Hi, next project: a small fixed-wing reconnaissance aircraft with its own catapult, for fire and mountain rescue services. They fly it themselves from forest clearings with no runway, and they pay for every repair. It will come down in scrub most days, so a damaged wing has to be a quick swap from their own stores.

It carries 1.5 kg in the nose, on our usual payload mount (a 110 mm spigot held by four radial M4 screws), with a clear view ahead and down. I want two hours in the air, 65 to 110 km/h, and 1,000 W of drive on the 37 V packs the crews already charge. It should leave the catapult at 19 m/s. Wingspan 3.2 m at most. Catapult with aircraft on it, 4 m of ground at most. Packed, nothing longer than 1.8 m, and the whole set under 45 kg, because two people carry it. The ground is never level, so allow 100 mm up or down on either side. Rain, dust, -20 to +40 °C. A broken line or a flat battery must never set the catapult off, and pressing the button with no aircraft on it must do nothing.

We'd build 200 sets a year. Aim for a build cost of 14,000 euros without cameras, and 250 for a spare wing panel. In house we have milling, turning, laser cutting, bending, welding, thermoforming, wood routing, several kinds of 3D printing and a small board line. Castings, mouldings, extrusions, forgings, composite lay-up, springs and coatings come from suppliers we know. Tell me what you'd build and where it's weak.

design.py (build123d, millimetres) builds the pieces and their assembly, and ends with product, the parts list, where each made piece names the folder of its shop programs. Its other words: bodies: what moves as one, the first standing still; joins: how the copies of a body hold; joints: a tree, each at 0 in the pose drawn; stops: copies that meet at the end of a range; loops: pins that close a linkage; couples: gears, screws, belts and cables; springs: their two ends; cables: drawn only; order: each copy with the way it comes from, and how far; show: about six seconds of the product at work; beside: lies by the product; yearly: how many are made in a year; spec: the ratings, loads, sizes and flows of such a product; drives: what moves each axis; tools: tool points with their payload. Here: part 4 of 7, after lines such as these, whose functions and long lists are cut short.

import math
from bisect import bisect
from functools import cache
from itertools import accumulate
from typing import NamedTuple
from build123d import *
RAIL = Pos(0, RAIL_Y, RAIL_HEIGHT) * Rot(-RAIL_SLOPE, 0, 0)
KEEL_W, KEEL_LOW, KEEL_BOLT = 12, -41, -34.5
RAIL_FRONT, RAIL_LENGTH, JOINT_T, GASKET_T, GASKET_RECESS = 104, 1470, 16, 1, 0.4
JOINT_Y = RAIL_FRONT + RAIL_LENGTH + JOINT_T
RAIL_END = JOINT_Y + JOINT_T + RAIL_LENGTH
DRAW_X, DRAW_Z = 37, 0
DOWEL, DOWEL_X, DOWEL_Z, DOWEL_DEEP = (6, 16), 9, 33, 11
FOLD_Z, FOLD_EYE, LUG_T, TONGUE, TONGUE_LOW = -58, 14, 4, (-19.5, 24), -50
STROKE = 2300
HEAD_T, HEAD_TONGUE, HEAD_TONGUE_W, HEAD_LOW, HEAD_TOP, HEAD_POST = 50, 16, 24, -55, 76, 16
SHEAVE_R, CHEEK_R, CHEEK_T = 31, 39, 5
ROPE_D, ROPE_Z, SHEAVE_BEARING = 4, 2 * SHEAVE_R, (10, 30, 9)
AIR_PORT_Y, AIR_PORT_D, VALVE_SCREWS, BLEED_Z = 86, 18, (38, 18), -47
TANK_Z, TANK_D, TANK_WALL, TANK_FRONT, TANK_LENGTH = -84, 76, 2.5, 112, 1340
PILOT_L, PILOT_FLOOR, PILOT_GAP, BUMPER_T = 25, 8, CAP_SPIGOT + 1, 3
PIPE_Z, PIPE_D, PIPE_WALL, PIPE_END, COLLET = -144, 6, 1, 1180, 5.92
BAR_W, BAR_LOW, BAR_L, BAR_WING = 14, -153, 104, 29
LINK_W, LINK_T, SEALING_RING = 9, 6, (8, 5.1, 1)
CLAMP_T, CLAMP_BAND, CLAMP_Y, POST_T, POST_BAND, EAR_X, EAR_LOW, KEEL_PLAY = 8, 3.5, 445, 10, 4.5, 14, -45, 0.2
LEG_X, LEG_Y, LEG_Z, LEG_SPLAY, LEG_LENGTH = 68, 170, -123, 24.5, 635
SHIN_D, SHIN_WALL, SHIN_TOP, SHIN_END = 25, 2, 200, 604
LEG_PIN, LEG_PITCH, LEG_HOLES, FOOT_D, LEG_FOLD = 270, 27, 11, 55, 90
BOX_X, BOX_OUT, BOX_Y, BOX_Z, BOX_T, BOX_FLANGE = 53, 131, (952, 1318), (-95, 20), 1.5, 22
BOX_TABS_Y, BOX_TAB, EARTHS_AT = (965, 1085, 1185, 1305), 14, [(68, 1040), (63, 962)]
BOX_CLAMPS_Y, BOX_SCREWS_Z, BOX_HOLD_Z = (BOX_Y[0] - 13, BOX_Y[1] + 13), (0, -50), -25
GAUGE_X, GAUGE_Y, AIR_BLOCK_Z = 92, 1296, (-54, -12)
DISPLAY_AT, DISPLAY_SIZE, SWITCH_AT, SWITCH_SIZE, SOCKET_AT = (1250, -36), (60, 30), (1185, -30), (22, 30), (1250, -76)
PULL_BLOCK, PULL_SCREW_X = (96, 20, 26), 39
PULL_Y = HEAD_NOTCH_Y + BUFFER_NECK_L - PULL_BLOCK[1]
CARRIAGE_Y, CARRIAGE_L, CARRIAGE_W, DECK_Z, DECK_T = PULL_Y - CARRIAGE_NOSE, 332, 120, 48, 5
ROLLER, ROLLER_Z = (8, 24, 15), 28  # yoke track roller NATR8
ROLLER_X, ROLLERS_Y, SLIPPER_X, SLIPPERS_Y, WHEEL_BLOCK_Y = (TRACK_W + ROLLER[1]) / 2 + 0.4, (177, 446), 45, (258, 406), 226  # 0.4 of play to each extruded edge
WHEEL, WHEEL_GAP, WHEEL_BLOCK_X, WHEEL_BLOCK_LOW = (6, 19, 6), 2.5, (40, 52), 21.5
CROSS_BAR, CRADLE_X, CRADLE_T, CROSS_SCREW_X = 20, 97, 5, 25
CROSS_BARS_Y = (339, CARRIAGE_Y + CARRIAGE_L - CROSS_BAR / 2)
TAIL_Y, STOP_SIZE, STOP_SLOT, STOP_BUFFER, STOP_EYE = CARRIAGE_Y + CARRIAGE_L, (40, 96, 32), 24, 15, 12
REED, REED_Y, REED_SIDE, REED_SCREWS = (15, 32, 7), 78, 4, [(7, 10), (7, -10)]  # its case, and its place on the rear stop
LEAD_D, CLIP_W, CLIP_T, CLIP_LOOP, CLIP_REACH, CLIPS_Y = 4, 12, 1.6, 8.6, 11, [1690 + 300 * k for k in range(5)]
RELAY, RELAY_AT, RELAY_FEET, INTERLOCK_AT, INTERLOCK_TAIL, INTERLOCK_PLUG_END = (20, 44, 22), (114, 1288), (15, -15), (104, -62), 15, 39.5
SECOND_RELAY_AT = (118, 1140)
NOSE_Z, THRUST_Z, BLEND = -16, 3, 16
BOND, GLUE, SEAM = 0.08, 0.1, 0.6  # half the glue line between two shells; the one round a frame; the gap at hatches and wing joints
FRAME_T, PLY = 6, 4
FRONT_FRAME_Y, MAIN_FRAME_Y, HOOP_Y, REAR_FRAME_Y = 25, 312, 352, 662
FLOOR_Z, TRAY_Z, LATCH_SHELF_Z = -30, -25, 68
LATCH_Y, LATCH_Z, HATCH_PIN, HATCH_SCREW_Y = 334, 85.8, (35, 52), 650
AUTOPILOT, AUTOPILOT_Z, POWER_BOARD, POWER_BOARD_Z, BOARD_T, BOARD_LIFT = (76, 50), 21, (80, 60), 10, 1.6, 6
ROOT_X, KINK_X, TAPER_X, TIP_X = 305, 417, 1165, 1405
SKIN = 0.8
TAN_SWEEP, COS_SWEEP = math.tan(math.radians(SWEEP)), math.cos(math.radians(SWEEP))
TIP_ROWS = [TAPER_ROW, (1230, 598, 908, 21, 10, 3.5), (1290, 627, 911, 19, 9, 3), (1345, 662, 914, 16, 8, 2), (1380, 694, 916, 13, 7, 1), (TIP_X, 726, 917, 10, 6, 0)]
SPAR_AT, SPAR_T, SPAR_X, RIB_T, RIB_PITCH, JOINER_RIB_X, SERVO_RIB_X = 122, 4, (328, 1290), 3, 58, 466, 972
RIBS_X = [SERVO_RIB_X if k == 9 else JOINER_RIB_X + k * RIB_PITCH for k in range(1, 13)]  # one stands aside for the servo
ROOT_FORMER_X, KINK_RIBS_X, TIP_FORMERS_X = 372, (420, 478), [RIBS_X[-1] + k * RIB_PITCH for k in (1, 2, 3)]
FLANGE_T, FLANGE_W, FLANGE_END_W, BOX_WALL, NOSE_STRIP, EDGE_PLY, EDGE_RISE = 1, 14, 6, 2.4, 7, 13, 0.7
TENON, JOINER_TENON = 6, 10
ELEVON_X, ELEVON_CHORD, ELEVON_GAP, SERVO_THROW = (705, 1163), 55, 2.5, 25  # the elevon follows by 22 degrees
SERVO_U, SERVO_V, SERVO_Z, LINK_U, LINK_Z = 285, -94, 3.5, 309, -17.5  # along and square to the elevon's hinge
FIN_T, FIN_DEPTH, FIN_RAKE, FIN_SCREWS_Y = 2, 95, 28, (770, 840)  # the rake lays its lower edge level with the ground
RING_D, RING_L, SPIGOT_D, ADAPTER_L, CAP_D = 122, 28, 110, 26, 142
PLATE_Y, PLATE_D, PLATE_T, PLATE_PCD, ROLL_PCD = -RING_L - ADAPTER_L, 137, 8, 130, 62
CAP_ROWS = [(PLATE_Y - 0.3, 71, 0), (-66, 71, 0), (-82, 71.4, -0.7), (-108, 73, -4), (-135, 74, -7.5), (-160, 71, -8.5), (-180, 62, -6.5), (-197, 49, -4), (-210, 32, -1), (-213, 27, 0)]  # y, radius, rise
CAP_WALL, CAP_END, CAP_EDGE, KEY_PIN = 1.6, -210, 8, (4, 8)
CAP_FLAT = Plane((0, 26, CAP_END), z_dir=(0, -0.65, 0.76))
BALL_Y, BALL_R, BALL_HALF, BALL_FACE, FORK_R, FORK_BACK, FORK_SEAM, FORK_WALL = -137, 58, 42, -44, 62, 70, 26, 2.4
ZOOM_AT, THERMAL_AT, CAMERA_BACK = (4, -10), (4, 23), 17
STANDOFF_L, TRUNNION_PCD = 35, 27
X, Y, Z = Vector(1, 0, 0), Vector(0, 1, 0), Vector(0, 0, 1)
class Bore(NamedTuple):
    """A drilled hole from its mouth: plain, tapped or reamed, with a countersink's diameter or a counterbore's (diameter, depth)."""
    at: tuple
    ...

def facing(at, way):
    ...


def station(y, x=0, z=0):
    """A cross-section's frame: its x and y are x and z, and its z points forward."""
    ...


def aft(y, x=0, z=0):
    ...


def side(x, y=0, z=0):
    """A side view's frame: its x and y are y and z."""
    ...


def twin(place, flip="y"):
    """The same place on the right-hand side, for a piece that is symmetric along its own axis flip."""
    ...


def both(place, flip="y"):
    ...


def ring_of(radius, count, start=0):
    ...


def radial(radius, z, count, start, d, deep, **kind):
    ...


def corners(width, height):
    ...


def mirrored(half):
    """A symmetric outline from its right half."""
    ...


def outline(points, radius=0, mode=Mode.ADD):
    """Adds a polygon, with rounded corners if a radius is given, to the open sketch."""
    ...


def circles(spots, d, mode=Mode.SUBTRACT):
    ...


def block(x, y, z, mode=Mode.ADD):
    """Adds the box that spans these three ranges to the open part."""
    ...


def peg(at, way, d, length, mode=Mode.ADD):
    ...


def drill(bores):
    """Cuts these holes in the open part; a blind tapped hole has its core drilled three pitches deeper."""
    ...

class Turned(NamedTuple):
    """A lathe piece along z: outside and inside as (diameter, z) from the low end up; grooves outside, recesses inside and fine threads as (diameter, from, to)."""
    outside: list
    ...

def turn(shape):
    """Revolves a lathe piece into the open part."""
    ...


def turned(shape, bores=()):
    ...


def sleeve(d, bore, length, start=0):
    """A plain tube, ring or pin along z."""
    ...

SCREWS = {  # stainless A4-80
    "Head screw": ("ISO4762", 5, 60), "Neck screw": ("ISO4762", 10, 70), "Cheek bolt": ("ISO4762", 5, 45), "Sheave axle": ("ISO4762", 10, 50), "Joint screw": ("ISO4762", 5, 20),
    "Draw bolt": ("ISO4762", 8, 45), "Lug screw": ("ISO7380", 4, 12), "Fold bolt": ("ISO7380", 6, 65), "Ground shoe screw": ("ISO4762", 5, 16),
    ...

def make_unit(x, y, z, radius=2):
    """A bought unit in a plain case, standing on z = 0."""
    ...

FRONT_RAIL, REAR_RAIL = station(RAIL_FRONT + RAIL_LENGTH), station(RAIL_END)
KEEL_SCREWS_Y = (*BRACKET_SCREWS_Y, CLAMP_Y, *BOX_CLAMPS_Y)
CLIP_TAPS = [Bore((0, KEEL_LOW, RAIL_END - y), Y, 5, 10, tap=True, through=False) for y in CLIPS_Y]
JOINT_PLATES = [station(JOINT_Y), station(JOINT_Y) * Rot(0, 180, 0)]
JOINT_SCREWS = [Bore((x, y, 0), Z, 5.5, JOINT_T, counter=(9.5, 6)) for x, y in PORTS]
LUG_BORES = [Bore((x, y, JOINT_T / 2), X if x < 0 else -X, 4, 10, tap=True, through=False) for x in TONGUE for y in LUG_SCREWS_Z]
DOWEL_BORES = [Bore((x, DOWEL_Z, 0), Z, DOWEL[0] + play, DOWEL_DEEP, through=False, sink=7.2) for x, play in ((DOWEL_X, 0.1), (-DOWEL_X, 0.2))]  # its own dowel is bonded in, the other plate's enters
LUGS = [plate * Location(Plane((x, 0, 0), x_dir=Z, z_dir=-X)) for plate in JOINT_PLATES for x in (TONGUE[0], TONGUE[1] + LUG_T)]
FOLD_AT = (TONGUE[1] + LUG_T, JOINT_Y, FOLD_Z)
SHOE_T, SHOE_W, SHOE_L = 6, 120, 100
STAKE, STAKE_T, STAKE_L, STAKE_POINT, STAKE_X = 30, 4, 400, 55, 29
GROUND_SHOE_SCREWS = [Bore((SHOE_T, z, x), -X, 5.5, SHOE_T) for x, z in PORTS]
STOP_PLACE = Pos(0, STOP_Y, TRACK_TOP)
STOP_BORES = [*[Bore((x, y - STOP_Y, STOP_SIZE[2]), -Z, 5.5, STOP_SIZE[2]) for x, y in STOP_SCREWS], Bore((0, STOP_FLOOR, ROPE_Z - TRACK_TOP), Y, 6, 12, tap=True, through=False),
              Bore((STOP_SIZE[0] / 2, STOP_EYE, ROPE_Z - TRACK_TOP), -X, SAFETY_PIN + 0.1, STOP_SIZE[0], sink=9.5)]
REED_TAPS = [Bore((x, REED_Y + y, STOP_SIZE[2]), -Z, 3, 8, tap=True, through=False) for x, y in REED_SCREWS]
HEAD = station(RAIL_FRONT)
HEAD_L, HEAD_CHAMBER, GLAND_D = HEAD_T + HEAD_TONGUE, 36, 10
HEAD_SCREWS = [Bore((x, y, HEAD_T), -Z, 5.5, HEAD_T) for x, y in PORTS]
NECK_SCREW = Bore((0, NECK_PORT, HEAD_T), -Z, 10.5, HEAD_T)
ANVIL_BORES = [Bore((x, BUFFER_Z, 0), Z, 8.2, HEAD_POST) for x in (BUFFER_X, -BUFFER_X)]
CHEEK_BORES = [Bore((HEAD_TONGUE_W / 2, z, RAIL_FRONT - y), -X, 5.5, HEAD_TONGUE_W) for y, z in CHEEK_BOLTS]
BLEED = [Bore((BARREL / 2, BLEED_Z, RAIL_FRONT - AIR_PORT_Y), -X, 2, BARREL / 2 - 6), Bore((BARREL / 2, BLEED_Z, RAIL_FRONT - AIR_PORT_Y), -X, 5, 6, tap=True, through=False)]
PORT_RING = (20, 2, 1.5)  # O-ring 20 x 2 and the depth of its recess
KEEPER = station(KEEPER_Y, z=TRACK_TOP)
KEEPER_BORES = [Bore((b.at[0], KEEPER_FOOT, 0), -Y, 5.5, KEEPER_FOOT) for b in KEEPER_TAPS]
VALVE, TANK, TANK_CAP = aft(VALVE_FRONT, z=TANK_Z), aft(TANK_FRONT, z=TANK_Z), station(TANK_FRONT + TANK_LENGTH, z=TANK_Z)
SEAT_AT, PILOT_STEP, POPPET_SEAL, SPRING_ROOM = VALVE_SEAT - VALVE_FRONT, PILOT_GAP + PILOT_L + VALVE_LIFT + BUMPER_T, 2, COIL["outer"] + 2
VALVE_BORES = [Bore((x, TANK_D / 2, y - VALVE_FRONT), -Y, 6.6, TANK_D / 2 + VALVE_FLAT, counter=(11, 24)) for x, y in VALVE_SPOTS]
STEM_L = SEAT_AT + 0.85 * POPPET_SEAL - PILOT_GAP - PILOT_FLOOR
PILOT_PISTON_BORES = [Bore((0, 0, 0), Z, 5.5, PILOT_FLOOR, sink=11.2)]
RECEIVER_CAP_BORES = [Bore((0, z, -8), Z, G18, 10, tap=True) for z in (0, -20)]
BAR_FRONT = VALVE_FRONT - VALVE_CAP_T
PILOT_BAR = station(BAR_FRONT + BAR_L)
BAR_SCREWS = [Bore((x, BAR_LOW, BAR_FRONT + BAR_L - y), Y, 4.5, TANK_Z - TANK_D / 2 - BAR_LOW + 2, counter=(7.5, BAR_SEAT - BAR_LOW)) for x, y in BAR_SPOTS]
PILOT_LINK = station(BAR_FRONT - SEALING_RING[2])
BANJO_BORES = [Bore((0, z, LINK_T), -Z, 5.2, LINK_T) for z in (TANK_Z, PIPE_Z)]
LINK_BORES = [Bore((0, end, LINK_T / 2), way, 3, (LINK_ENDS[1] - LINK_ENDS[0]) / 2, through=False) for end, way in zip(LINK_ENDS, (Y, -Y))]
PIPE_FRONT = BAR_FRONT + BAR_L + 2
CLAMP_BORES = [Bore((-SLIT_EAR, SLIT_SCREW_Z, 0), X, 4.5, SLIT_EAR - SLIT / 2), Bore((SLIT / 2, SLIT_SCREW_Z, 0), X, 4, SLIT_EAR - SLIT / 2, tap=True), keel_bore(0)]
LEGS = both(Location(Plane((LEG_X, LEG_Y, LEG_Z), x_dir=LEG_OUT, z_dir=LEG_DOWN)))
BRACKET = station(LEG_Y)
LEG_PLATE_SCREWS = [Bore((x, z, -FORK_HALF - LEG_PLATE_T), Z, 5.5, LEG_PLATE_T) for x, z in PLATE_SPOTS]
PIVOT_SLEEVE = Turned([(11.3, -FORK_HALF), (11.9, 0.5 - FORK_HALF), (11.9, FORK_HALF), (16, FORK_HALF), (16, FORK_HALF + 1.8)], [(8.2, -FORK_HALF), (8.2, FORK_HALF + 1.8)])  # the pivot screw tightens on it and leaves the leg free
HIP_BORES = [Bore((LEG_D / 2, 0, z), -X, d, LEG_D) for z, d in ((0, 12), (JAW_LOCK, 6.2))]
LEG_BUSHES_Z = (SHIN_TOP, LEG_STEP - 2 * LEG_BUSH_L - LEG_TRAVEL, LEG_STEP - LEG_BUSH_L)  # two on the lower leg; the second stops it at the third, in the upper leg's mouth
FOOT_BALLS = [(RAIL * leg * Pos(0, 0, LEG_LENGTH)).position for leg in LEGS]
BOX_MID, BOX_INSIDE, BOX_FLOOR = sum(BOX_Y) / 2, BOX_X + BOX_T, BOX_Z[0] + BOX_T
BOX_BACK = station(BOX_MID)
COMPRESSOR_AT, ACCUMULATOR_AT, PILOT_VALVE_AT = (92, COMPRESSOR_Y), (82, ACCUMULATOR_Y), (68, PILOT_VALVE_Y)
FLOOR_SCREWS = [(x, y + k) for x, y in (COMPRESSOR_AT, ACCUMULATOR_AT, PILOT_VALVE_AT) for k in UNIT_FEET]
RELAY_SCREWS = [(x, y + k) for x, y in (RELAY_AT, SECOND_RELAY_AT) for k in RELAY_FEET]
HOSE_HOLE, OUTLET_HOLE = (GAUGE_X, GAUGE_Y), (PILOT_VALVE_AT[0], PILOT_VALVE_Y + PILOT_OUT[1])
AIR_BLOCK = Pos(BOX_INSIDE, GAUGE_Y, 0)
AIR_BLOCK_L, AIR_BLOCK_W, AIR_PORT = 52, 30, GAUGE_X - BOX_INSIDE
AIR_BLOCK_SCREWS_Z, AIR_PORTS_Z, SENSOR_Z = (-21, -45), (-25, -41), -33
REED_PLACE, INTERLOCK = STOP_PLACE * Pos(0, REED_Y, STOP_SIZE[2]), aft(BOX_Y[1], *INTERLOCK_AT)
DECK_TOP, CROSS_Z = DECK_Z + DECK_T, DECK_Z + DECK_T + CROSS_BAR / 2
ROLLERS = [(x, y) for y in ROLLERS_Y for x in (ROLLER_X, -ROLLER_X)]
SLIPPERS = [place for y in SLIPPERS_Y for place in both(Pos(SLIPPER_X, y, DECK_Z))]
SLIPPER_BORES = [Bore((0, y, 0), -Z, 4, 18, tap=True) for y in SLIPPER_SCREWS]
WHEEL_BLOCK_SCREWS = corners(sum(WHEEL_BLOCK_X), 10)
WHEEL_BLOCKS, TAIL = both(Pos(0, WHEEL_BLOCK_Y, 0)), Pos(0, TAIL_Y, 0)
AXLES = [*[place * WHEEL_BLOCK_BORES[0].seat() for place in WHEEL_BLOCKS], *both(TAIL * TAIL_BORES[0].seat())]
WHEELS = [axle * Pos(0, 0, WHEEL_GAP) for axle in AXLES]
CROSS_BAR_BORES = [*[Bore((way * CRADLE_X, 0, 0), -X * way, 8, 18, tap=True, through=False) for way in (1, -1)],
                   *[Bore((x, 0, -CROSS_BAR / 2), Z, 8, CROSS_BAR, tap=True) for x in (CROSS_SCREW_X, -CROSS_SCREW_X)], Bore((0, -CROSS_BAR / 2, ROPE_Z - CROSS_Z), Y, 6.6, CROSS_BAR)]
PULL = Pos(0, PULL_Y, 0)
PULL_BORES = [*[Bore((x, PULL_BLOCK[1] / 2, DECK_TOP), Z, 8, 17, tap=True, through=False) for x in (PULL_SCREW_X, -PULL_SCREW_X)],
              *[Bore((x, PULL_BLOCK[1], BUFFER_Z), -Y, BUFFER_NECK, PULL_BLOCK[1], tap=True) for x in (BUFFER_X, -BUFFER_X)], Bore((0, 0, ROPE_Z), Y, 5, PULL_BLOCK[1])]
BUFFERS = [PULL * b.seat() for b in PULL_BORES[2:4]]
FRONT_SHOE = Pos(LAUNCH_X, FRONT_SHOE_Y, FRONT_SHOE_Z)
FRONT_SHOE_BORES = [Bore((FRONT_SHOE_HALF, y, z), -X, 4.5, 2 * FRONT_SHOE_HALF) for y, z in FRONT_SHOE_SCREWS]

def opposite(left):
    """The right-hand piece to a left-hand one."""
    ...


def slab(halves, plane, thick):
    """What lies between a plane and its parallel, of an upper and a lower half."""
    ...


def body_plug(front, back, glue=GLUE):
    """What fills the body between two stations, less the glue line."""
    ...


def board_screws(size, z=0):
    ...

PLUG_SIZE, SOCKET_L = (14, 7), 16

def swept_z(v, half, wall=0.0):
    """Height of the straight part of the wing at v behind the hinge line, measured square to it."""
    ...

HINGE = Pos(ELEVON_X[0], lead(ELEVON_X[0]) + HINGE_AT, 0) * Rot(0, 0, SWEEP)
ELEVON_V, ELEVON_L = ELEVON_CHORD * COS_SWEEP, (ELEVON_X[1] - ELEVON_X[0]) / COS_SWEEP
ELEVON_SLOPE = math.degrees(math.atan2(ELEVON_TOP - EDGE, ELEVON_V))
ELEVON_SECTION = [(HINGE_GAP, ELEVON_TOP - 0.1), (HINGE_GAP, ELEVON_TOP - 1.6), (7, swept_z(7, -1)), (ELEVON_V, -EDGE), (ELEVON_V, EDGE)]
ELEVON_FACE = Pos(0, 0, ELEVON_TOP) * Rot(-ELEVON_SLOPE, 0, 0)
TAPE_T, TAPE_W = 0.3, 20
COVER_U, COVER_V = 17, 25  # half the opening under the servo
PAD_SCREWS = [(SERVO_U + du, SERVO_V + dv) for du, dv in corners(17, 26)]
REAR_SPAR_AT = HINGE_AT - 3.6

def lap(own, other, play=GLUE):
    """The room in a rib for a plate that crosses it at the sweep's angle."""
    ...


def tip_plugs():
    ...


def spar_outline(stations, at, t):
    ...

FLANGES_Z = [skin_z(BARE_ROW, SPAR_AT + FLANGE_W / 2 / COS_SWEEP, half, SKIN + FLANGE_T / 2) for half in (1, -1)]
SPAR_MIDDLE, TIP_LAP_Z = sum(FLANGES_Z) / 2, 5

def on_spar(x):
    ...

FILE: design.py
def make_wing_spar():
    top, low, end = FLANGES_Z[0] - FLANGE_T / 2, FLANGES_Z[1] + FLANGE_T / 2, on_spar(TAPER_X)
    with BuildPart() as piece:
        with BuildSketch():
            outline([(0, low), (end, low), *[(end + u, z) for u, z in spar_outline([TAPER_X, TIP_ROWS[1][0], SPAR_X[1]], SPAR_AT, SPAR_T)], (end, top), (0, top)])
            circles([(on_spar((inner + outer) / 2), SPAR_MIDDLE) for inner, outer in zip(RIBS_X[3:], RIBS_X[4:])], 16)
            with Locations((on_spar(JOINER_RIB_X), SPAR_MIDDLE)):
                Rectangle(lap(SPAR_T, RIB_T), JOINER_TENON + GLUE, mode=Mode.SUBTRACT)
            with Locations(*[(on_spar(x), SPAR_MIDDLE) for x in (*KINK_RIBS_X, *RIBS_X)]):
                Rectangle(lap(SPAR_T, RIB_T), TENON + GLUE, mode=Mode.SUBTRACT)
            with Locations(*[(on_spar(x), TIP_LAP_Z - GLUE) for x in TIP_FORMERS_X if x < SPAR_X[1]]):
                Rectangle(lap(SPAR_T, RIB_T), 30, align=(Align.CENTER, Align.MIN), mode=Mode.SUBTRACT)
        extrude(amount=SPAR_T / 2, both=True)
    return piece.part


def make_spar_cap():
    """Widest at the joiner's end, where the moment is highest."""
    edge = [(0, FLANGE_END_W / 2), (on_spar(JOINER_RIB_X), FLANGE_W / 2), (on_spar(TAPER_X) - 1, FLANGE_END_W / 2)]
    with BuildPart() as piece:
        with BuildSketch():
            outline([*edge, *[(u, -v) for u, v in reversed(edge)]])
        extrude(amount=FLANGE_T / 2, both=True)
    return piece.part


REAR_SPAR_X = (ELEVON_X[0] - 15, TAPER_X)


def make_rear_spar():
    with BuildPart() as piece:
        with BuildSketch():
            outline(spar_outline(list(REAR_SPAR_X), REAR_SPAR_AT, RIB_T))
        extrude(amount=RIB_T / 2, both=True)
    return piece.part


FIN_SCREW_Z = 1.5


@cache
def make_left_tip_rib():
    with BuildPart() as piece:
        add(slab(tip_plugs(), Plane(side(TIP_X - 10)), 11))
        block((TIP_X - 10, TIP_X), (TIP_ROWS[-1][2] - 25, 950), (-9, 9), Mode.SUBTRACT)
        block((TIP_X - 1, TIP_X + 0.3), (FIN_SCREWS_Y[0] - 10, FIN_SCREWS_Y[1] + 10), (-2.2, 4.5))
        drill([Bore((TIP_X + 0.3, y, FIN_SCREW_Z), -X, 2.3, 10) for y in FIN_SCREWS_Y])
    return piece.part


def make_right_tip_rib():
    return opposite(make_left_tip_rib())


def make_tip_fin():
    _, nose, tail, high, *_ = TIP_ROWS[-1]
    with BuildPart() as piece:
        with BuildSketch():
            outline([(nose - 8, -4), (nose + 18, high + 1), (tail + 4, 7), (tail + 14, FIN_RAKE - FIN_DEPTH), (tail - 85, -FIN_DEPTH)], 6)
            circles([(y, FIN_SCREW_Z) for y in FIN_SCREWS_Y], 3.2)
        extrude(amount=FIN_T / 2, both=True)
    return piece.part


HORN_U, HORN_V, HORN_T = LINK_U - 4.5, 24, 3
ELEVON_ENDS = (ELEVON_GAP / COS_SWEEP, ELEVON_L - ELEVON_GAP / COS_SWEEP)
ELEVON_DOWN = Vector(0, -math.sin(math.radians(ELEVON_SLOPE)), -math.cos(math.radians(ELEVON_SLOPE)))
ELEVON_BORES = [Bore(tuple((ELEVON_FACE * Pos(HORN_U + du, HORN_V, 0)).position), ELEVON_DOWN, 2.4, 10) for du in (7, -7)]


@cache
def make_left_elevon():
    with BuildPart() as piece:
        with BuildSketch(Plane.YZ):
            outline(ELEVON_SECTION)
        extrude(amount=ELEVON_L + 30)
        with BuildSketch():
            outline([(u + v * TAN_SWEEP, v) for u, v in ((ELEVON_ENDS[0], 0), (ELEVON_ENDS[1], 0), (ELEVON_ENDS[1], 60), (ELEVON_ENDS[0], 60))])
        extrude(amount=20, both=True, mode=Mode.INTERSECT)
        drill(ELEVON_BORES)
    return piece.part


def make_right_elevon():
    return opposite(make_left_elevon())


def make_hinge_tape():
    front = (ELEVON_FACE.inverse() * Pos(0, -TAPE_W / 2, swept_z(-TAPE_W / 2, 1))).position
    under = [(front.Y, front.Z), (0, 0), (TAPE_W / 2, 0)]
    with BuildPart() as piece:
        with BuildSketch(Plane.YZ):
            outline([*under, *[(v, z + TAPE_T) for v, z in reversed(under)]])
        extrude(amount=ELEVON_L / 2 - 10, both=True)
    return piece.part


def make_elevon_horn():
    (v0, z0), (v1, z1) = ELEVON_SECTION[2:4]

    def under(v, drop=0.0):
        return v, z0 + (z1 - z0) * (v - v0) / (v1 - v0) - drop
    with BuildPart() as piece:
        with BuildSketch(Plane.YZ):
            outline([under(12), under(32), under(32, 5), under(12, 3.5)])
        extrude(amount=11, both=True)
        with BuildSketch(Plane.YZ):
            outline([under(12, 1), under(32, 1), under(32, 5), (1.5, LINK_Z - 3.2), (-1.5, LINK_Z + 3.2)])
            circles([(0, LINK_Z)], 7.2, Mode.ADD)
        extrude(amount=HORN_T / 2, both=True)
        drill([Bore((HORN_T / 2, 0, LINK_Z), -X, 2.2, HORN_T), *[Bore((b.at[0] - HORN_U, *b.at[1:]), b.along, 1.7, 16) for b in ELEVON_BORES]])
    return piece.part


SERVO = HINGE * Pos(SERVO_U, SERVO_V, SERVO_Z)
SERVO_LUGS = (19, -19)


def pad_screw(u, v):
    """A screw on the upper skin, square to it, in the hinge's frame."""
    slope = swept_z(v + 0.5, 1) - swept_z(v - 0.5, 1)
    return Bore((u, v, swept_z(v, 1) + 0.1), Vector(0, slope, -1).normalized(), 1.7, 8)


def make_servo_pad():
    edge = [(v, swept_z(SERVO_V + v, 1, SKIN + 0.15) - SERVO_Z) for v in range(-24, 25, 12)]
    with BuildPart() as piece:
        with BuildSketch(Plane.YZ):
            with BuildLine():
                Spline(edge)
                Polyline(edge[-1], (24, 5), (-24, 5), edge[0])
            make_face()
        extrude(amount=14, both=True)
        drill([b._replace(at=tuple(Vector(b.at) - Vector(SERVO_U, SERVO_V, SERVO_Z))) for b in (pad_screw(u, v) for u, v in PAD_SCREWS)])
        drill([Bore((0, v, 5), Z, 1.7, 12) for v in SERVO_LUGS])
    return piece.part


SERVO_SCREWS = [Bore((0, v, -17), Z, 2.4, 20, counter=(4.6, 18)) for v in SERVO_LUGS]


def make_servo_cover():
    """Closes the opening through which the servo is changed."""
    outside, inside = ([(v, swept_z(SERVO_V + v, -1, wall) - SERVO_Z) for v in range(-26, 27, 13)] for wall in (0, 1.4))
    with BuildPart() as piece:
        with BuildSketch(Plane.YZ):
            with BuildLine():
                Spline(outside)
                Spline(inside)
                for k in (0, -1):
                    Line(outside[k], inside[k])
            make_face()
        extrude(amount=COVER_U, both=True)
        with BuildSketch():
            RectangleRounded(2 * COVER_U - 1, 2 * COVER_V - 1, 3)
        extrude(amount=-20, mode=Mode.INTERSECT)
        for v in SERVO_LUGS:
            peg((0, v, 3), -Z, 7.4, 3 + SERVO_Z - swept_z(SERVO_V + v, -1, 0.7))
        drill(SERVO_SCREWS)
    return piece.part


def make_wing_servo_case():
    with BuildPart() as piece:
        Box(32, 30, 10)
        block((-5, 5), (-23, 23), (3, 5))
        drill([Bore((16, 0, 0), -X, 6.1, 8), *[Bore((0, v, 3), Z, 2.4, 2) for v in SERVO_LUGS]])
    return piece.part


def make_wing_servo_crank():
    arm = LINK_Z - SERVO_Z
    with BuildPart() as piece:
        peg((8.1, 0, 0), X, 6, 10)
        with BuildSketch(Plane.YZ.offset(HORN_U - SERVO_U)):
            Circle(4.5)
            outline(mirrored([(4.5, 0), (3, arm)]))
            circles([(0, arm)], 6, Mode.ADD)
            circles([(0, arm)], 2)
        extrude(amount=HORN_T / 2, both=True)
    return piece.part


def make_link_ball():
    with BuildPart() as piece:
        Sphere(2.4)
        Cylinder(1.6, 6)
        Hole(1.02)
    return piece.part


def make_link_socket():
    """A ball link's nylon end: the ball's axis is z, the rod leaves along x."""
    with BuildPart() as piece:
        Cylinder(3.6, 2.4)
        peg((3, 0, 0), X, 4, 12)
        Sphere(2.43, mode=Mode.SUBTRACT)
        peg((7, 0, 0), X, 2, 8, Mode.SUBTRACT)
    return piece.part


PUSHROD_L = 80


# ---------------------------------------------------------------- aircraft: nose and camera turret

NOSE = aft(0, z=NOSE_Z)
ROLL = aft(PLATE_Y - PLATE_T, z=NOSE_Z)
BALL = Pos(0, BALL_Y, NOSE_Z)
PAYLOAD_SCREWS = radial(RING_D / 2, -16, 4, 45, 4.5, 7, sink=9)
ADAPTER_SCREW_START, ADAPTER_POCKET = 20, 9
ADAPTER_SCREWS = [Bore((x, y, PLATE_Y + 4), -Z, 3.4, 4) for x, y in ring_of(PLATE_PCD / 2, 4, ADAPTER_SCREW_START)]


def make_nose_ring():
    with BuildPart() as piece:
        add(NOSE.inverse() * Pos(0, -0.4, 0) * body_plug(-1, 14, 1.5 * GLUE))
        turn(Turned([(RING_D, -RING_L), (RING_D, -0.3)]))
        add(turned(Turned([(SPIGOT_D + 1.3, -RING_L), (SPIGOT_D + 0.3, 0.5 - RING_L), (SPIGOT_D + 0.3, 15)])), mode=Mode.SUBTRACT)
        block((-2.2, 2.2), (-SPIGOT_D / 2 - 2.2, 0), (-RING_L, -RING_L + 9), Mode.SUBTRACT)
        drill(PAYLOAD_SCREWS)
    return piece.part


PAYLOAD_ADAPTER = Turned([(CAP_D, PLATE_Y), (CAP_D, PLATE_Y + 4), (RING_D, -RING_L), (SPIGOT_D, -RING_L), (SPIGOT_D, -9), (SPIGOT_D - 2, -8)],
                         [(116, PLATE_Y), (116, PLATE_Y + 4), (97, -RING_L - 3), (97, -8)])
ADAPTER_BORES = [*radial(SPIGOT_D / 2, 5 - RING_L, 1, -90, KEY_PIN[0], 7, ream=True), *radial(SPIGOT_D / 2, PAYLOAD_SCREWS[0].at[2], 4, 45, 5, 7)]


def adapter_pockets():
    with BuildSketch() as plan:
        with PolarLocations(PLATE_PCD / 2 + ADAPTER_POCKET, 4, ADAPTER_SCREW_START):
            SlotCenterToCenter(2 * ADAPTER_POCKET, ADAPTER_POCKET)
    return plan.sketch


def make_payload_adapter():
    with BuildPart() as piece:
        turn(PAYLOAD_ADAPTER)
        with BuildSketch(Plane.XY.offset(PLATE_Y + 4)):
            add(adapter_pockets())
        extrude(amount=ADAPTER_L - 4, mode=Mode.SUBTRACT)
        drill(ADAPTER_SCREWS + ADAPTER_BORES)
    return piece.part


PLATE_BORES = [*[Bore((*b.at[:2], PLATE_T), -Z, 3, PLATE_T, tap=True) for b in ADAPTER_SCREWS], *[Bore((x, y, PLATE_T), -Z, 3, PLATE_T, tap=True) for x, y in ring_of(ROLL_PCD / 2, 4, 45)]]


CAP_CATCH, CAP_SQUEEZE, PLATE_POCKET = 0.4, 0.2, (122, 72, 6.5)
TURRET_PLATE = Turned([(PLATE_D - 1.6, 0), (PLATE_D, 0.8), (PLATE_D, PLATE_T)], [(48.3, 0), (48.3, PLATE_T)], [(PLATE_D - 2 * CAP_CATCH, 1.6, 4.6)])


def make_turret_plate():
    """Closes the nose against rain; the cap's studs catch in the groove of its rim."""
    with BuildPart() as piece:
        turn(TURRET_PLATE)
        add(sleeve(*PLATE_POCKET, PLATE_T - PLATE_POCKET[2]), mode=Mode.SUBTRACT)
        drill(PLATE_BORES)
    return piece.part


ROLL_BEARING, TILT_BEARING = (30, 42, 7), (20, 32, 7)
SHAFT_RING, BORE_RING = (33.8, 29.2), (43.2, 38.6)  # snap rings SW 30 and SB 42 hold both rings of the roll bearings against the launch
ROLL_STACK, TILT_STACK, DECK_AT = 26, -27, PLATE_T + 4 + STANDOFF_L
ROLL_HOUSING = Turned([(47, 0), (48, 0.5), (48, PLATE_T), (70, PLATE_T), (70, PLATE_T + 4), (54, PLATE_T + 4), (54, 40)],
                      [(38, 0), (38, 2), (41.985, 2), (41.985, 20), (43, 21), (47.4, 21), (47.4, ROLL_STACK), (50.04, ROLL_STACK), (50.04, 39.5), (51, 40)], recesses=[(BORE_RING[0], 16, 17.6)])
ROLL_HOUSING_BORES = [Bore((x, y, PLATE_T + 4), -Z, 3.4, 4) for x, y in ring_of(ROLL_PCD / 2, 4, 45)]
FORK_FLANGE = BALL_Y + FORK_BACK - (PLATE_Y - PLATE_T)
ROLL_SHAFT = Turned([(60, FORK_FLANGE), (60, -1), (33, -1), (33, 2), (30, 2), (30, ROLL_STACK - 1.5), (29, ROLL_STACK - 1), (25.97, ROLL_STACK - 1), (25.97, 43.5), (25, 44)],
                    [(8, FORK_FLANGE), (8, 4), (8, 12), (18, 12), (18, 44)], [(SHAFT_RING[1], 16, 17.6)])
FORK_SCREWS = [Bore((x, y, -1), -Z, 3.4, 4, sink=6.8) for x, y in corners(40, 28)]
PAYLOAD_PLUG, PAYLOAD_Z, PAYLOAD_JOINT = (24, 10), -34, PLATE_Y - PLATE_T + DECK_AT + 2 + SOCKET_L  # it mates as the keyed spigot goes home
TURRET_DECK_D, SLIP_RING_SCREWS = 90, ring_of(9.5, 3, 90)
TURRET_DECK_BORES = [Bore((x, y, 2), -Z, 2, 2, tap=True) for x, y in SLIP_RING_SCREWS]


def make_roll_housing():
    return turned(ROLL_HOUSING, ROLL_HOUSING_BORES)


def make_roll_shaft():
    return turned(ROLL_SHAFT, FORK_SCREWS)


def make_turret_deck():
    with BuildPart() as piece:
        with BuildSketch():
            Circle(TURRET_DECK_D / 2)
            circles([(0, 0)], 13)
            circles([b.at[:2] for b in ROLL_HOUSING_BORES], 3.4)
            circles([(0, 31), (0, -26)], 14)
        extrude(amount=2)
        drill(TURRET_DECK_BORES)
    return piece.part


def make_standoff():
    with BuildPart() as piece:
        with BuildSketch():
            RegularPolygon(2.75, 6, major_radius=False)
        extrude(amount=STANDOFF_L)
        peg((0, 0, 0), -Z, 3, 10)
        peg((0, 0, STANDOFF_L), -Z, 3, 7, Mode.SUBTRACT)
    return piece.part


def make_stator(outside, gap, length):
    """A frameless motor's stator: the 8 mm stack stands on z = 0, the windings overhang it."""
    end = (length - 8) / 2
    return turned(Turned([(outside - 3.2, -end), (outside - 3.2, 0), (outside, 0), (outside, 8), (outside - 3.2, 8), (outside - 3.2, 8 + end)], [(gap, -end), (gap, 8 + end)]))


def make_circlip(outside, inside):
    with BuildPart() as piece:
        with BuildSketch():
            Circle(outside / 2)
            circles([(0, 0)], inside)
            outline(mirrored([(1.5, 0), (3.5, outside)]), mode=Mode.SUBTRACT)
        extrude(amount=1.5)
    return piece.part


def make_slip_ring_body():
    return turned(Turned([(12.5, -32), (12.5, 0), (24, 0), (24, 2)], [(7.9, -32), (7.9, -24), (0, -24), (0, 2)]), [Bore((x, y, 2), -Z, 2.2, 2) for x, y in SLIP_RING_SCREWS])


def make_slip_ring_rotor():
    return sleeve(7.8, 0, 18, -42.1)


TRUNNION_X = BALL_HALF + 1
TRUNNION_BORES = [Bore((x, y, 4), -Z, 3, 4, tap=True) for x, y in ring_of(TRUNNION_PCD / 2, 3, 90)]


def trunnion(seat, end):
    """Its flange stands on z = 0; bearing seat and rotor seat point into the ball."""
    return Turned([(16, -end), (16.97, 0.5 - end), (16.97, -seat), (19, -seat), (20.012, 0.5 - seat), (20.012, -2), (23, -2), (23, 0), (34, 0), (34, 4), (12, 4), (12, 5.5), (11, 6)], [(8, -end), (8, 6)])


MOTOR_TRUNNION, IDLE_TRUNNION = trunnion(TRUNNION_X + TILT_STACK - 1, TRUNNION_X + TILT_STACK + 10), trunnion(9.5, 14)
TILT_HOUSING = Turned([(44, 0), (44, 26)], [(29, 0), (29, 1), (31.985, 1), (31.985, 8), (33, 9), (37.6, 9), (37.6, BALL_HALF + TILT_STACK), (40.04, BALL_HALF + TILT_STACK), (40.04, 25.5), (41, 26)])
TRUNNIONS = [BALL * Rot(0, turn_by, 0) * Location(Plane((TRUNNION_X, 0, 0), x_dir=Z, z_dir=X)) for turn_by in (0, 180)]
FORK_CHEEKS = [BALL, BALL * Rot(0, 180, 0)]
TRUNNION_SCREWS = [Bore((FORK_R + 2, -y, x), -X, 3.4, 17, counter=(6.4, FORK_R + 2 - TRUNNION_X - 8)) for x, y in ring_of(TRUNNION_PCD / 2, 3, 90)]

def make_motor_trunnion():
    return turned(MOTOR_TRUNNION, TRUNNION_BORES)


def make_idle_trunnion():
    return turned(IDLE_TRUNNION, TRUNNION_BORES)


def make_tilt_housing():
    return turned(TILT_HOUSING)


FORK_INSIDE = FORK_R - FORK_WALL
TILT, TILT_PEG_R, TILT_PEG_D, TILT_RIB_T = (-20, 100), 26, 5, 2.4
TILT_STOP = (TILT[1] - TILT[0]) / 2 + 2 + math.degrees(math.asin((TILT_PEG_D + TILT_RIB_T) / 2 / TILT_PEG_R))
FORK_CHEEK_SCREWS = [Bore((x * FORK_R, FORK_SEAM + 9, z * FORK_R), Vector(-x, 0, -z), 3.2, FORK_WALL + 0.1) for start in (15, -15) for x, z in ring_of(1, 2, start)]


def make_fork_cup():
    with BuildPart() as piece:
        peg((0, FORK_BACK, 0), -Y, 2 * FORK_R, FORK_BACK - FORK_SEAM - 0.2)
        peg((0, FORK_BACK - FORK_WALL, 0), -Y, 2 * FORK_INSIDE, FORK_BACK, Mode.SUBTRACT)
        peg((0, FORK_BACK, 0), -Y, 82, 7)
        block((-34, 34), (FORK_BACK - 4.5, FORK_BACK), (-3, 3), Mode.SUBTRACT)  # cable way
        drill([*FORK_CHEEK_SCREWS, *[Bore((x, FORK_BACK, 0), -Y, 8, 7) for x in (34, -34)], *[Bore((b.at[0], FORK_BACK, b.at[1]), -Y, 3.2, 7, counter=(4, 4)) for b in FORK_SCREWS]])
    return piece.part


def make_fork_cheek():
    """A dished side of the fork, with a tongue that is screwed inside the cup. Its two ribs stop the ball's peg 2 degrees past the range."""
    with BuildPart() as piece:
        with BuildSketch():
            with BuildLine():
                RadiusArc((0, -FORK_R), (FORK_R, 0), -FORK_R)
                Polyline((FORK_R, 0), (FORK_R, FORK_SEAM), (FORK_INSIDE - 0.15, FORK_SEAM), (FORK_INSIDE - 0.15, FORK_SEAM + 16), (FORK_INSIDE - 4.5, FORK_SEAM + 16),
                         (FORK_INSIDE - 4.5, FORK_SEAM - 4), (FORK_INSIDE, FORK_SEAM - 9), (FORK_INSIDE, 0))
                RadiusArc((FORK_INSIDE, 0), (0, -FORK_INSIDE), FORK_INSIDE)
                Line((0, -FORK_INSIDE), (0, -FORK_R))
            make_face()
        revolve(axis=Axis.Y)
        block((-FORK_R, TRUNNION_X), (-FORK_R, FORK_BACK), (-FORK_R, FORK_R), Mode.SUBTRACT)
        for way in (1, -1):
            block((0, FORK_R), (FORK_SEAM, FORK_BACK), (way * 24, way * FORK_R), Mode.SUBTRACT)
        peg((TRUNNION_X + 4, 0, 0), X, 36, 11.5)
        with BuildSketch(*[Plane.XY.rotated((way * TILT_STOP, 0, 0)) for way in (1, -1)]):
            outline([(TRUNNION_X, 20), (TRUNNION_X, 42), (52, 31.5), (57.5, 20)])
        extrude(amount=TILT_RIB_T / 2, both=True)
        for b in FORK_CHEEK_SCREWS[::2]:
            peg(b.seat(-4).position, b.along, 7, 7)
        drill([*TRUNNION_SCREWS, Bore((TRUNNION_X + 4, 0, 0), X, 12.2, 9), Bore((TRUNNION_X + 9.5, 0, 0), Y, 6, 20), *[b._replace(d=2.3, deep=11) for b in FORK_CHEEK_SCREWS[::2]]])
    return piece.part


BALL_SCREWS = corners(50, 80)
BALL_SOCKET, BALL_PLAY = 6, 0.6  # the pilots' sockets; play of pilots and screws on the diameter
BALL_PILOT, BALL_SCREW_HOLE = BALL_SOCKET - BALL_PLAY, SCREWS["Ball screw"][1] + BALL_PLAY
CAMERA_POSTS = [(27, 22), (27, -22)]
ZOOM_WINDOW, THERMAL_WINDOW = 32, 19


def ball_half(way):
    """Adds the front (-1) or rear (1) half of the camera ball, with the seats that clamp its motor and bearing."""
    with BuildPart(mode=Mode.PRIVATE) as room:
        Sphere(BALL_R - 2, rotation=(0, 90, 0))
        block((2 - BALL_HALF, BALL_HALF - 2), (BALL_FACE + 3, BALL_R), (-BALL_R, BALL_R), Mode.INTERSECT)
        for x, z in BALL_SCREWS:
            peg((x, -BALL_R, z), Y, 9, 2 * BALL_R, Mode.SUBTRACT)
        for x, z in CAMERA_POSTS:
            peg((x, CAMERA_BACK + 2, z), Y, 7, BALL_R, Mode.SUBTRACT)
        peg((-BALL_HALF, 0, 0), X, 49, 14, Mode.SUBTRACT)
        peg((BALL_HALF, 0, 0), -X, 40, 8, Mode.SUBTRACT)
    Sphere(BALL_R, rotation=(0, 90, 0))
    block((-BALL_HALF, BALL_HALF), (BALL_FACE, 0) if way < 0 else (0, BALL_R), (-BALL_R, BALL_R), Mode.INTERSECT)
    add(room.part, mode=Mode.SUBTRACT)
    drill([Bore((-BALL_HALF, 0, 0), X, 44.1, 15), Bore((BALL_HALF - 9, 0, 0), X, 29, 9, counter=(32.1, 8))])


def make_ball_front():
    with BuildPart() as piece:
        ball_half(-1)
        drill([*[Bore((x, 0, z), -Y, 2.3, 10, counter=(BALL_SOCKET, 1.7), sink=6.8) for x, z in BALL_SCREWS],
               *[Bore((x, BALL_FACE, z), Y, d - 4, 4, counter=(d + 0.2, 2)) for (x, z), d in ((ZOOM_AT, ZOOM_WINDOW), (THERMAL_AT, THERMAL_WINDOW))]])
    return piece.part


def make_ball_back():
    with BuildPart() as piece:
        ball_half(1)
        peg((BALL_HALF, *ring_of(TILT_PEG_R, 1, -sum(TILT) / 2)[0]), X, TILT_PEG_D, 5)
        for x, z in BALL_SCREWS:  # pilots for the front half, which centres on tilt housing and bearing; the seam is bedded in sealant
            peg((x, 0, z), -Y, BALL_PILOT, 1.5)
        drill([*[Bore((x, 45, z), -Y, BALL_SCREW_HOLE, 47, counter=(6, 40)) for x, z in BALL_SCREWS], *[Bore((x, CAMERA_BACK + 2, z), Y, 2.3, 10) for x, z in CAMERA_POSTS]])
    return piece.part


CAMERA_FEET = (7, -7)
CAMERA_SCREWS = [(x + k, z) for x, z in (ZOOM_AT, THERMAL_AT) for k in CAMERA_FEET]


def make_camera_plate():
    with BuildPart() as piece:
        with BuildSketch():
            outline([(-12, -31), (32, -31), (32, 31), (-12, 31)], 3)
            circles(CAMERA_SCREWS, 2.4)
            circles(CAMERA_POSTS, 3.2)
            circles([(25, 0)], 9)
        extrude(amount=2)
    return piece.part


def make_camera(wide, high, lens):
    """A camera block whose back is z = 0."""
    with BuildPart() as piece:
        add(make_unit(wide, high, 48))
        peg((0, 0, 48), Z, lens, CAMERA_BACK - BALL_FACE - 51.5)
        drill([Bore((x, 0, 0), Z, 2, 5) for x in CAMERA_FEET])
    return piece.part


CAP_BORES = radial(CAP_D / 2 + 1, PLATE_Y - PLATE_T + 3, 6, 0, 3, CAP_WALL + 2)


def make_cap_stud():
    """Its barb holds it in the cap; its tip presses into the turret plate's groove. The six let go at about 15 N."""
    tip = (PLATE_D - CAP_D) / 2 - CAP_CATCH - CAP_SQUEEZE
    return turned(Turned([(2.4, tip), (3.8, -CAP_WALL - 0.1), (3.05, -CAP_WALL - 0.1), (3.05, 0), (5.6, 0), (5.6, 0.6), (3.4, 1.6)]))


def cap_dome(wall=0.0):
    """The cap's outside, or what lies so far under it: a bulb with a flat nose and a slanted flat below it."""
    slopes = [(b[1] - a[1]) / (b[0] - a[0]) for a, b in zip([CAP_ROWS[0], *CAP_ROWS], [*CAP_ROWS[1:], CAP_ROWS[-1]])]
    bulb = Solid.make_loft([Wire.make_circle(r - wall * math.hypot(1, slope), Plane((0, -rise, y), x_dir=Y)) for (y, r, rise), slope in zip(CAP_ROWS, slopes)])
    dome = bulb.split(CAP_FLAT.offset(wall)).split(Plane.XY.offset(CAP_END + wall))
    return dome.fillet(CAP_EDGE - wall, [edge for face in dome.faces() if face.is_planar and face.center().Z < PLATE_Y - 1 for edge in face.edges()])


def make_lens_cap():
    with BuildPart() as piece:
        add(cap_dome())
        add(cap_dome(CAP_WALL), mode=Mode.SUBTRACT)
        drill(CAP_BORES)
    return piece.part


# ---------------------------------------------------------------- where each copy stands

def within(frame, places):
    return {name: [frame * place for place in (spots if isinstance(spots, list) else [spots])] for name, spots in places.items()}


def seats(frames, bores, lift=0.0):
    return [frame * b.seat(lift) for frame in (frames if isinstance(frames, list) else [frames]) for b in bores]


def behind(places, grip):
    """Where the nuts stand on bolts that pass through so much."""
    return [place * Pos(0, 0, -grip) * Rot(180, 0, 0) for place in places]


def pair(places, flip="y"):
    """The left-hand copies, then the right-hand ones."""
    places = places if isinstance(places, list) else [places]
    return [*places, *(twin(place, flip) for place in places)]


def raised(place, *heights):
    return [place * Pos(0, 0, z) for z in heights]


HERE = Location()
CHEEK_X = HEAD_TONGUE_W / 2 + CHEEK_T
SHEAVE_AT, POPPET_AT, PISTON_AT = side(0, 0, SHEAVE_R), VALVE * Pos(0, 0, PILOT_GAP), aft(RAIL_FRONT + STROKE)
SHEAVE_BEARINGS = raised(SHEAVE_AT, 0, -SHEAVE_BEARING[2])
DRAW_BOLTS = [JOINT_PLATES[0] * Pos(x, DRAW_Z, JOINT_T) for x in (DRAW_X, -DRAW_X)]
CHEEK_BOLT_SEATS, ANVILS, BANJOS = seats(HEAD, CHEEK_BORES, CHEEK_T), seats(HEAD, ANVIL_BORES), seats(PILOT_LINK, BANJO_BORES, SEALING_RING[2])
BUTTONS = [leg * side(0, 0, LEG_PIN) for leg in LEGS]
ROLLER_BOLTS = [facing((x, y, ROLLER_Z), -Z) for x, y in ROLLERS]
EARTH_STUDS = [Pos(x, y, BOX_Z[1]) for x, y in EARTHS_AT]
FITTINGS = [aft(BAR_FRONT + BAR_L, z=PIPE_Z), facing((GAUGE_X, GAUGE_Y, AIR_BLOCK_Z[0]), -Z), *[station(GAUGE_Y - AIR_BLOCK_W / 2, GAUGE_X, z) for z in AIR_PORTS_Z]]

AT = within(RAIL, {
    "Front rail": FRONT_RAIL, "Rear rail": REAR_RAIL, "Joint plate": JOINT_PLATES, "Joint screw": seats(JOINT_PLATES, JOINT_SCREWS),
    "Joint gasket": station(JOINT_Y), "Draw bolt": DRAW_BOLTS, "Draw nut": behind(DRAW_BOLTS, 2 * JOINT_T),
    "Joint dowel": seats(JOINT_PLATES, DOWEL_BORES[:1], -DOWEL_DEEP),
    "Fold lug": LUGS, "Lug screw": seats(JOINT_PLATES, LUG_BORES, LUG_T), "Fold bolt": side(*FOLD_AT), "Fold nut": behind([side(*FOLD_AT)], 2 * FOLD_AT[0]),
    "Fold spacer": side(TONGUE[0], *FOLD_AT[1:]), "Ground shoe": side(0, RAIL_END), "Ground shoe screw": seats(side(0, RAIL_END), GROUND_SHOE_SCREWS),
    "Rear stop": STOP_PLACE, "Stop screw": seats(STOP_PLACE, STOP_BORES[:2]), "Rear buffer": seats(STOP_PLACE, STOP_BORES[2:3]), "Safety pin": seats(STOP_PLACE, STOP_BORES[3:]),
    "Head block": HEAD, "Head screw": seats(HEAD, HEAD_SCREWS), "Neck screw": seats(HEAD, [NECK_SCREW]), "Rope gland": aft(RAIL_FRONT - HEAD_L),
    "Anvil screw": ANVILS, "Anvil nut": behind(ANVILS, HEAD_POST), "Rope keeper": KEEPER, "Keeper screw": seats(KEEPER, KEEPER_BORES), "Bleed silencer": seats(HEAD, BLEED[:1]),
    "Sheave cheek": both(side(CHEEK_X - CHEEK_T / 2), "z"), "Cheek bolt": CHEEK_BOLT_SEATS, "Cheek nut": behind(CHEEK_BOLT_SEATS, 2 * CHEEK_X),
    "Sheave": SHEAVE_AT, "Sheave bearing inner": SHEAVE_BEARINGS, "Sheave bearing outer": SHEAVE_BEARINGS, "Sheave spacer": raised(SHEAVE_AT, SHEAVE_BEARING[2], -HEAD_TONGUE_W / 2),
    "Sheave axle": raised(SHEAVE_AT, CHEEK_X), "Axle nut": behind(raised(SHEAVE_AT, CHEEK_X), 2 * CHEEK_X),
    "Piston": PISTON_AT, "Piston ring": raised(PISTON_AT, 10.1), "Piston O-ring": raised(PISTON_AT, 12.1), "Rope terminal": [aft(PULL_Y + PULL_BLOCK[1], z=ROPE_Z), *raised(PISTON_AT, 25)],
    "Valve body": VALVE, "Pilot piston": POPPET_AT, "Poppet ring": raised(POPPET_AT, 10), "Poppet screw": seats(POPPET_AT, PILOT_PISTON_BORES), "Poppet": raised(POPPET_AT, PILOT_FLOOR),
    "Poppet seal": raised(POPPET_AT, PILOT_FLOOR + STEM_L - POPPET_SEAL), "Poppet spring": raised(POPPET_AT, PILOT_FLOOR), "Poppet bumper": raised(VALVE, PILOT_STEP - BUMPER_T),
    "Valve cap": VALVE, "Valve cap ring": raised(VALVE, 3), "Valve screw": seats(VALVE, VALVE_BORES), "Port ring": Pos(0, AIR_PORT_Y, HEAD_LOW + PORT_RING[2] / 2),
    "Pilot bar": PILOT_BAR, "Pilot bar screw": seats(PILOT_BAR, BAR_SCREWS), "Pilot link": PILOT_LINK, "Link plug": seats(PILOT_LINK, LINK_BORES, -4),
    "Cap banjo": BANJOS[0], "Bar banjo": BANJOS[1], "Sealing ring": [place for banjo in BANJOS for place in raised(banjo, -2 * SEALING_RING[2] - LINK_T, -SEALING_RING[2])],
    "Receiver": TANK, "Receiver end": [TANK, TANK_CAP], "Receiver cap": TANK_CAP, "Receiver ring": [*raised(TANK, 4.5), *raised(TANK_CAP, 4.5)],
    "Safety valve": seats(TANK_CAP, RECEIVER_CAP_BORES[-1:]),
    "Elbow fitting": aft(TANK_FRONT + TANK_LENGTH + 8, z=TANK_Z), "Straight fitting": FITTINGS, "Pilot pipe": aft(PIPE_FRONT, z=PIPE_Z), "Pipe union": aft(PIPE_END, z=PIPE_Z),
    "Receiver clamp": station(CLAMP_Y), "Box clamp": [station(y) for y in BOX_CLAMPS_Y], "Keel screw": [facing((-EAR_X, y, KEEL_BOLT), -X) for y in KEEL_SCREWS_Y],
    "Collar screw": seats([station(y) for y in (CLAMP_Y, *BOX_CLAMPS_Y)], CLAMP_BORES[:1]),
    "Front leg plate": BRACKET, "Rear leg plate": BRACKET, "Leg plate screw": seats(BRACKET, LEG_PLATE_SCREWS),
    "Leg pivot": [leg * side(PIVOT_SLEEVE.outside[-1][1]) for leg in LEGS], "Pivot sleeve": [leg * side(0) for leg in LEGS], "Leg lock": seats(LEGS, HIP_BORES[1:]),
    "Upper leg": LEGS, "Lower leg": LEGS, "Leg plug": LEGS, "Leg bush": [place for leg in LEGS for place in raised(leg, *LEG_BUSHES_Z)], "Button case": BUTTONS, "Leg button": BUTTONS,
    "Foot plug": [leg * Pos(0, 0, SHIN_END) for leg in LEGS], "Foot stud": [leg * Pos(0, 0, LEG_LENGTH) for leg in LEGS],
    "Box back": BOX_BACK, "Box cover": Pos(0, BOX_MID, 0),
    "Box screw": [*[side(BOX_INSIDE, y, BOX_HOLD_Z) for y in BOX_CLAMPS_Y], *[side(BOX_INSIDE + BOX_T, y, z) for y in BOX_CLAMPS_Y for z in BOX_SCREWS_Z]],
    "Earth screw": EARTH_STUDS, "Earth nut": behind(EARTH_STUDS, BOX_T), "Grommet": Pos(*HOSE_HOLE, BOX_Z[0]), "Pressure sensor": AIR_BLOCK * side(AIR_BLOCK_L, 0, SENSOR_Z),
    "Compressor": Pos(*COMPRESSOR_AT, BOX_FLOOR), "Accumulator": Pos(*ACCUMULATOR_AT, BOX_FLOOR), "Pilot valve": Pos(*PILOT_VALVE_AT, BOX_FLOOR),
    "Unit screw": [*[facing((x, y, BOX_Z[0]), -Z) for x, y in FLOOR_SCREWS], *[facing((BOX_X, GAUGE_Y, z), -X) for z in AIR_BLOCK_SCREWS_Z]],
    "Air block": AIR_BLOCK, "Gauge case": Pos(GAUGE_X, GAUGE_Y, AIR_BLOCK_Z[1]), "Gauge dial": Pos(GAUGE_X, GAUGE_Y, AIR_BLOCK_Z[1]),
    "Pressure controller": side(BOX_OUT, *DISPLAY_AT), "Main switch": side(BOX_OUT, *SWITCH_AT), "Fire socket": side(BOX_OUT, *SOCKET_AT), "Socket nut": side(BOX_OUT - BOX_T - 3, *SOCKET_AT),
    "Reed switch": raised(REED_PLACE, 0, REED[2]), "Reed screw": seats(STOP_PLACE, REED_TAPS, 2 * REED[2]), "Lead clip": [Pos(0, y, KEEL_LOW) for y in CLIPS_Y], "Clip screw, thread lock": seats(REAR_RAIL, CLIP_TAPS, CLIP_T),
    "Fire relay": [Pos(*at, BOX_FLOOR) for at in (RELAY_AT, SECOND_RELAY_AT)], "Relay screw, thread lock": [facing((x, y, BOX_Z[0]), -Z) for x, y in RELAY_SCREWS],
    "Interlock socket": INTERLOCK, "Interlock nut": behind([INTERLOCK], BOX_T), "Interlock plug": INTERLOCK,
    "Carriage plate": Pos(0, 0, DECK_Z), "Slipper": SLIPPERS, "Slipper screw": seats(SLIPPERS, SLIPPER_BORES, DECK_T),
    "Roller inner": [Pos(x, y, ROLLER_Z) for x, y in ROLLERS], "Roller outer": [Pos(x, y, ROLLER_Z) for x, y in ROLLERS], "Roller spacer": [Pos(x, y, ROLLER_Z + ROLLER[2]) for x, y in ROLLERS],
    "Roller bolt": ROLLER_BOLTS, "Roller nut": behind(ROLLER_BOLTS, DECK_TOP - ROLLER_Z),
    "Pull block": PULL, "Pull block screw": seats(PULL, PULL_BORES[:2], DECK_T), "Front buffer": BUFFERS, "Buffer plunger": BUFFERS,
    "Cross bar": [Pos(0, y, CROSS_Z) for y in CROSS_BARS_Y], "Cross bar screw": seats([Pos(0, y, CROSS_Z) for y in CROSS_BARS_Y], CROSS_BAR_BORES[2:4], DECK_T),
    "Cradle plate": both(side(CRADLE_X + CRADLE_T / 2), "z"), "Cradle screw": pair([side(CRADLE_X + CRADLE_T, y, CROSS_Z) for y in CROSS_BARS_Y]),
    "Wheel block": WHEEL_BLOCKS, "Wheel block screw": [Pos(x, WHEEL_BLOCK_Y + y, DECK_TOP) for x, y in WHEEL_BLOCK_SCREWS], "Tail block": TAIL, "Tail block screw": station(TAIL_Y - CROSS_BAR, z=ROPE_Z),
    "Wheel spacer": AXLES, "Wheel inner": WHEELS, "Wheel outer": WHEELS, "Wheel screw": [wheel * Pos(0, 0, WHEEL[2]) for wheel in WHEELS],
    "Front shoe": both(FRONT_SHOE, "x"), "Front shoe screw": pair(seats(FRONT_SHOE, FRONT_SHOE_BORES))})
AT |= {"Foot base": [Pos(ball) for ball in FOOT_BALLS], "Ground stake": [station(RAIL_END, SHOE_W / 2 + 10 + k * (STAKE + 10)) for k in (0, 1)]}

UNITS = {"Landing cushion": (80, 150, 26), "Cushion inflator": (40, 40, 20), "Airspeed sensor": (12, 22, 10), "Radio modem": (18, 80, 40), "Backup battery": (18, 70, 20),
         "Satellite receiver": (22, 22, 7), "Motor controller": (14, 62, 30), "Turret driver": (16, 32, 8), "Video processor": (16, 32, 8),
         "Roll reader": (12, 10, 2.5), "Tilt reader": (3, 8, 11), "Inertial sensor": (14, 14, 3)}
BOARDS = [(aft(MAIN_FRAME_Y + FRAME_T, z=AUTOPILOT_Z), AUTOPILOT), (station(REAR_FRAME_Y, z=POWER_BOARD_Z), POWER_BOARD)]
BOARD_SPOTS = [frame * Pos(x, y, 0) for frame, size in BOARDS for x, y in board_screws(size)]
TIP_FORMERS, STUB_FORMERS = ("Inner tip former", "Middle tip former", "Outer tip former"), ("Inner stub former", "Outer stub former")
LATCH_SERVO = Pos(0, LATCH_Y, LATCH_SHELF_Z)
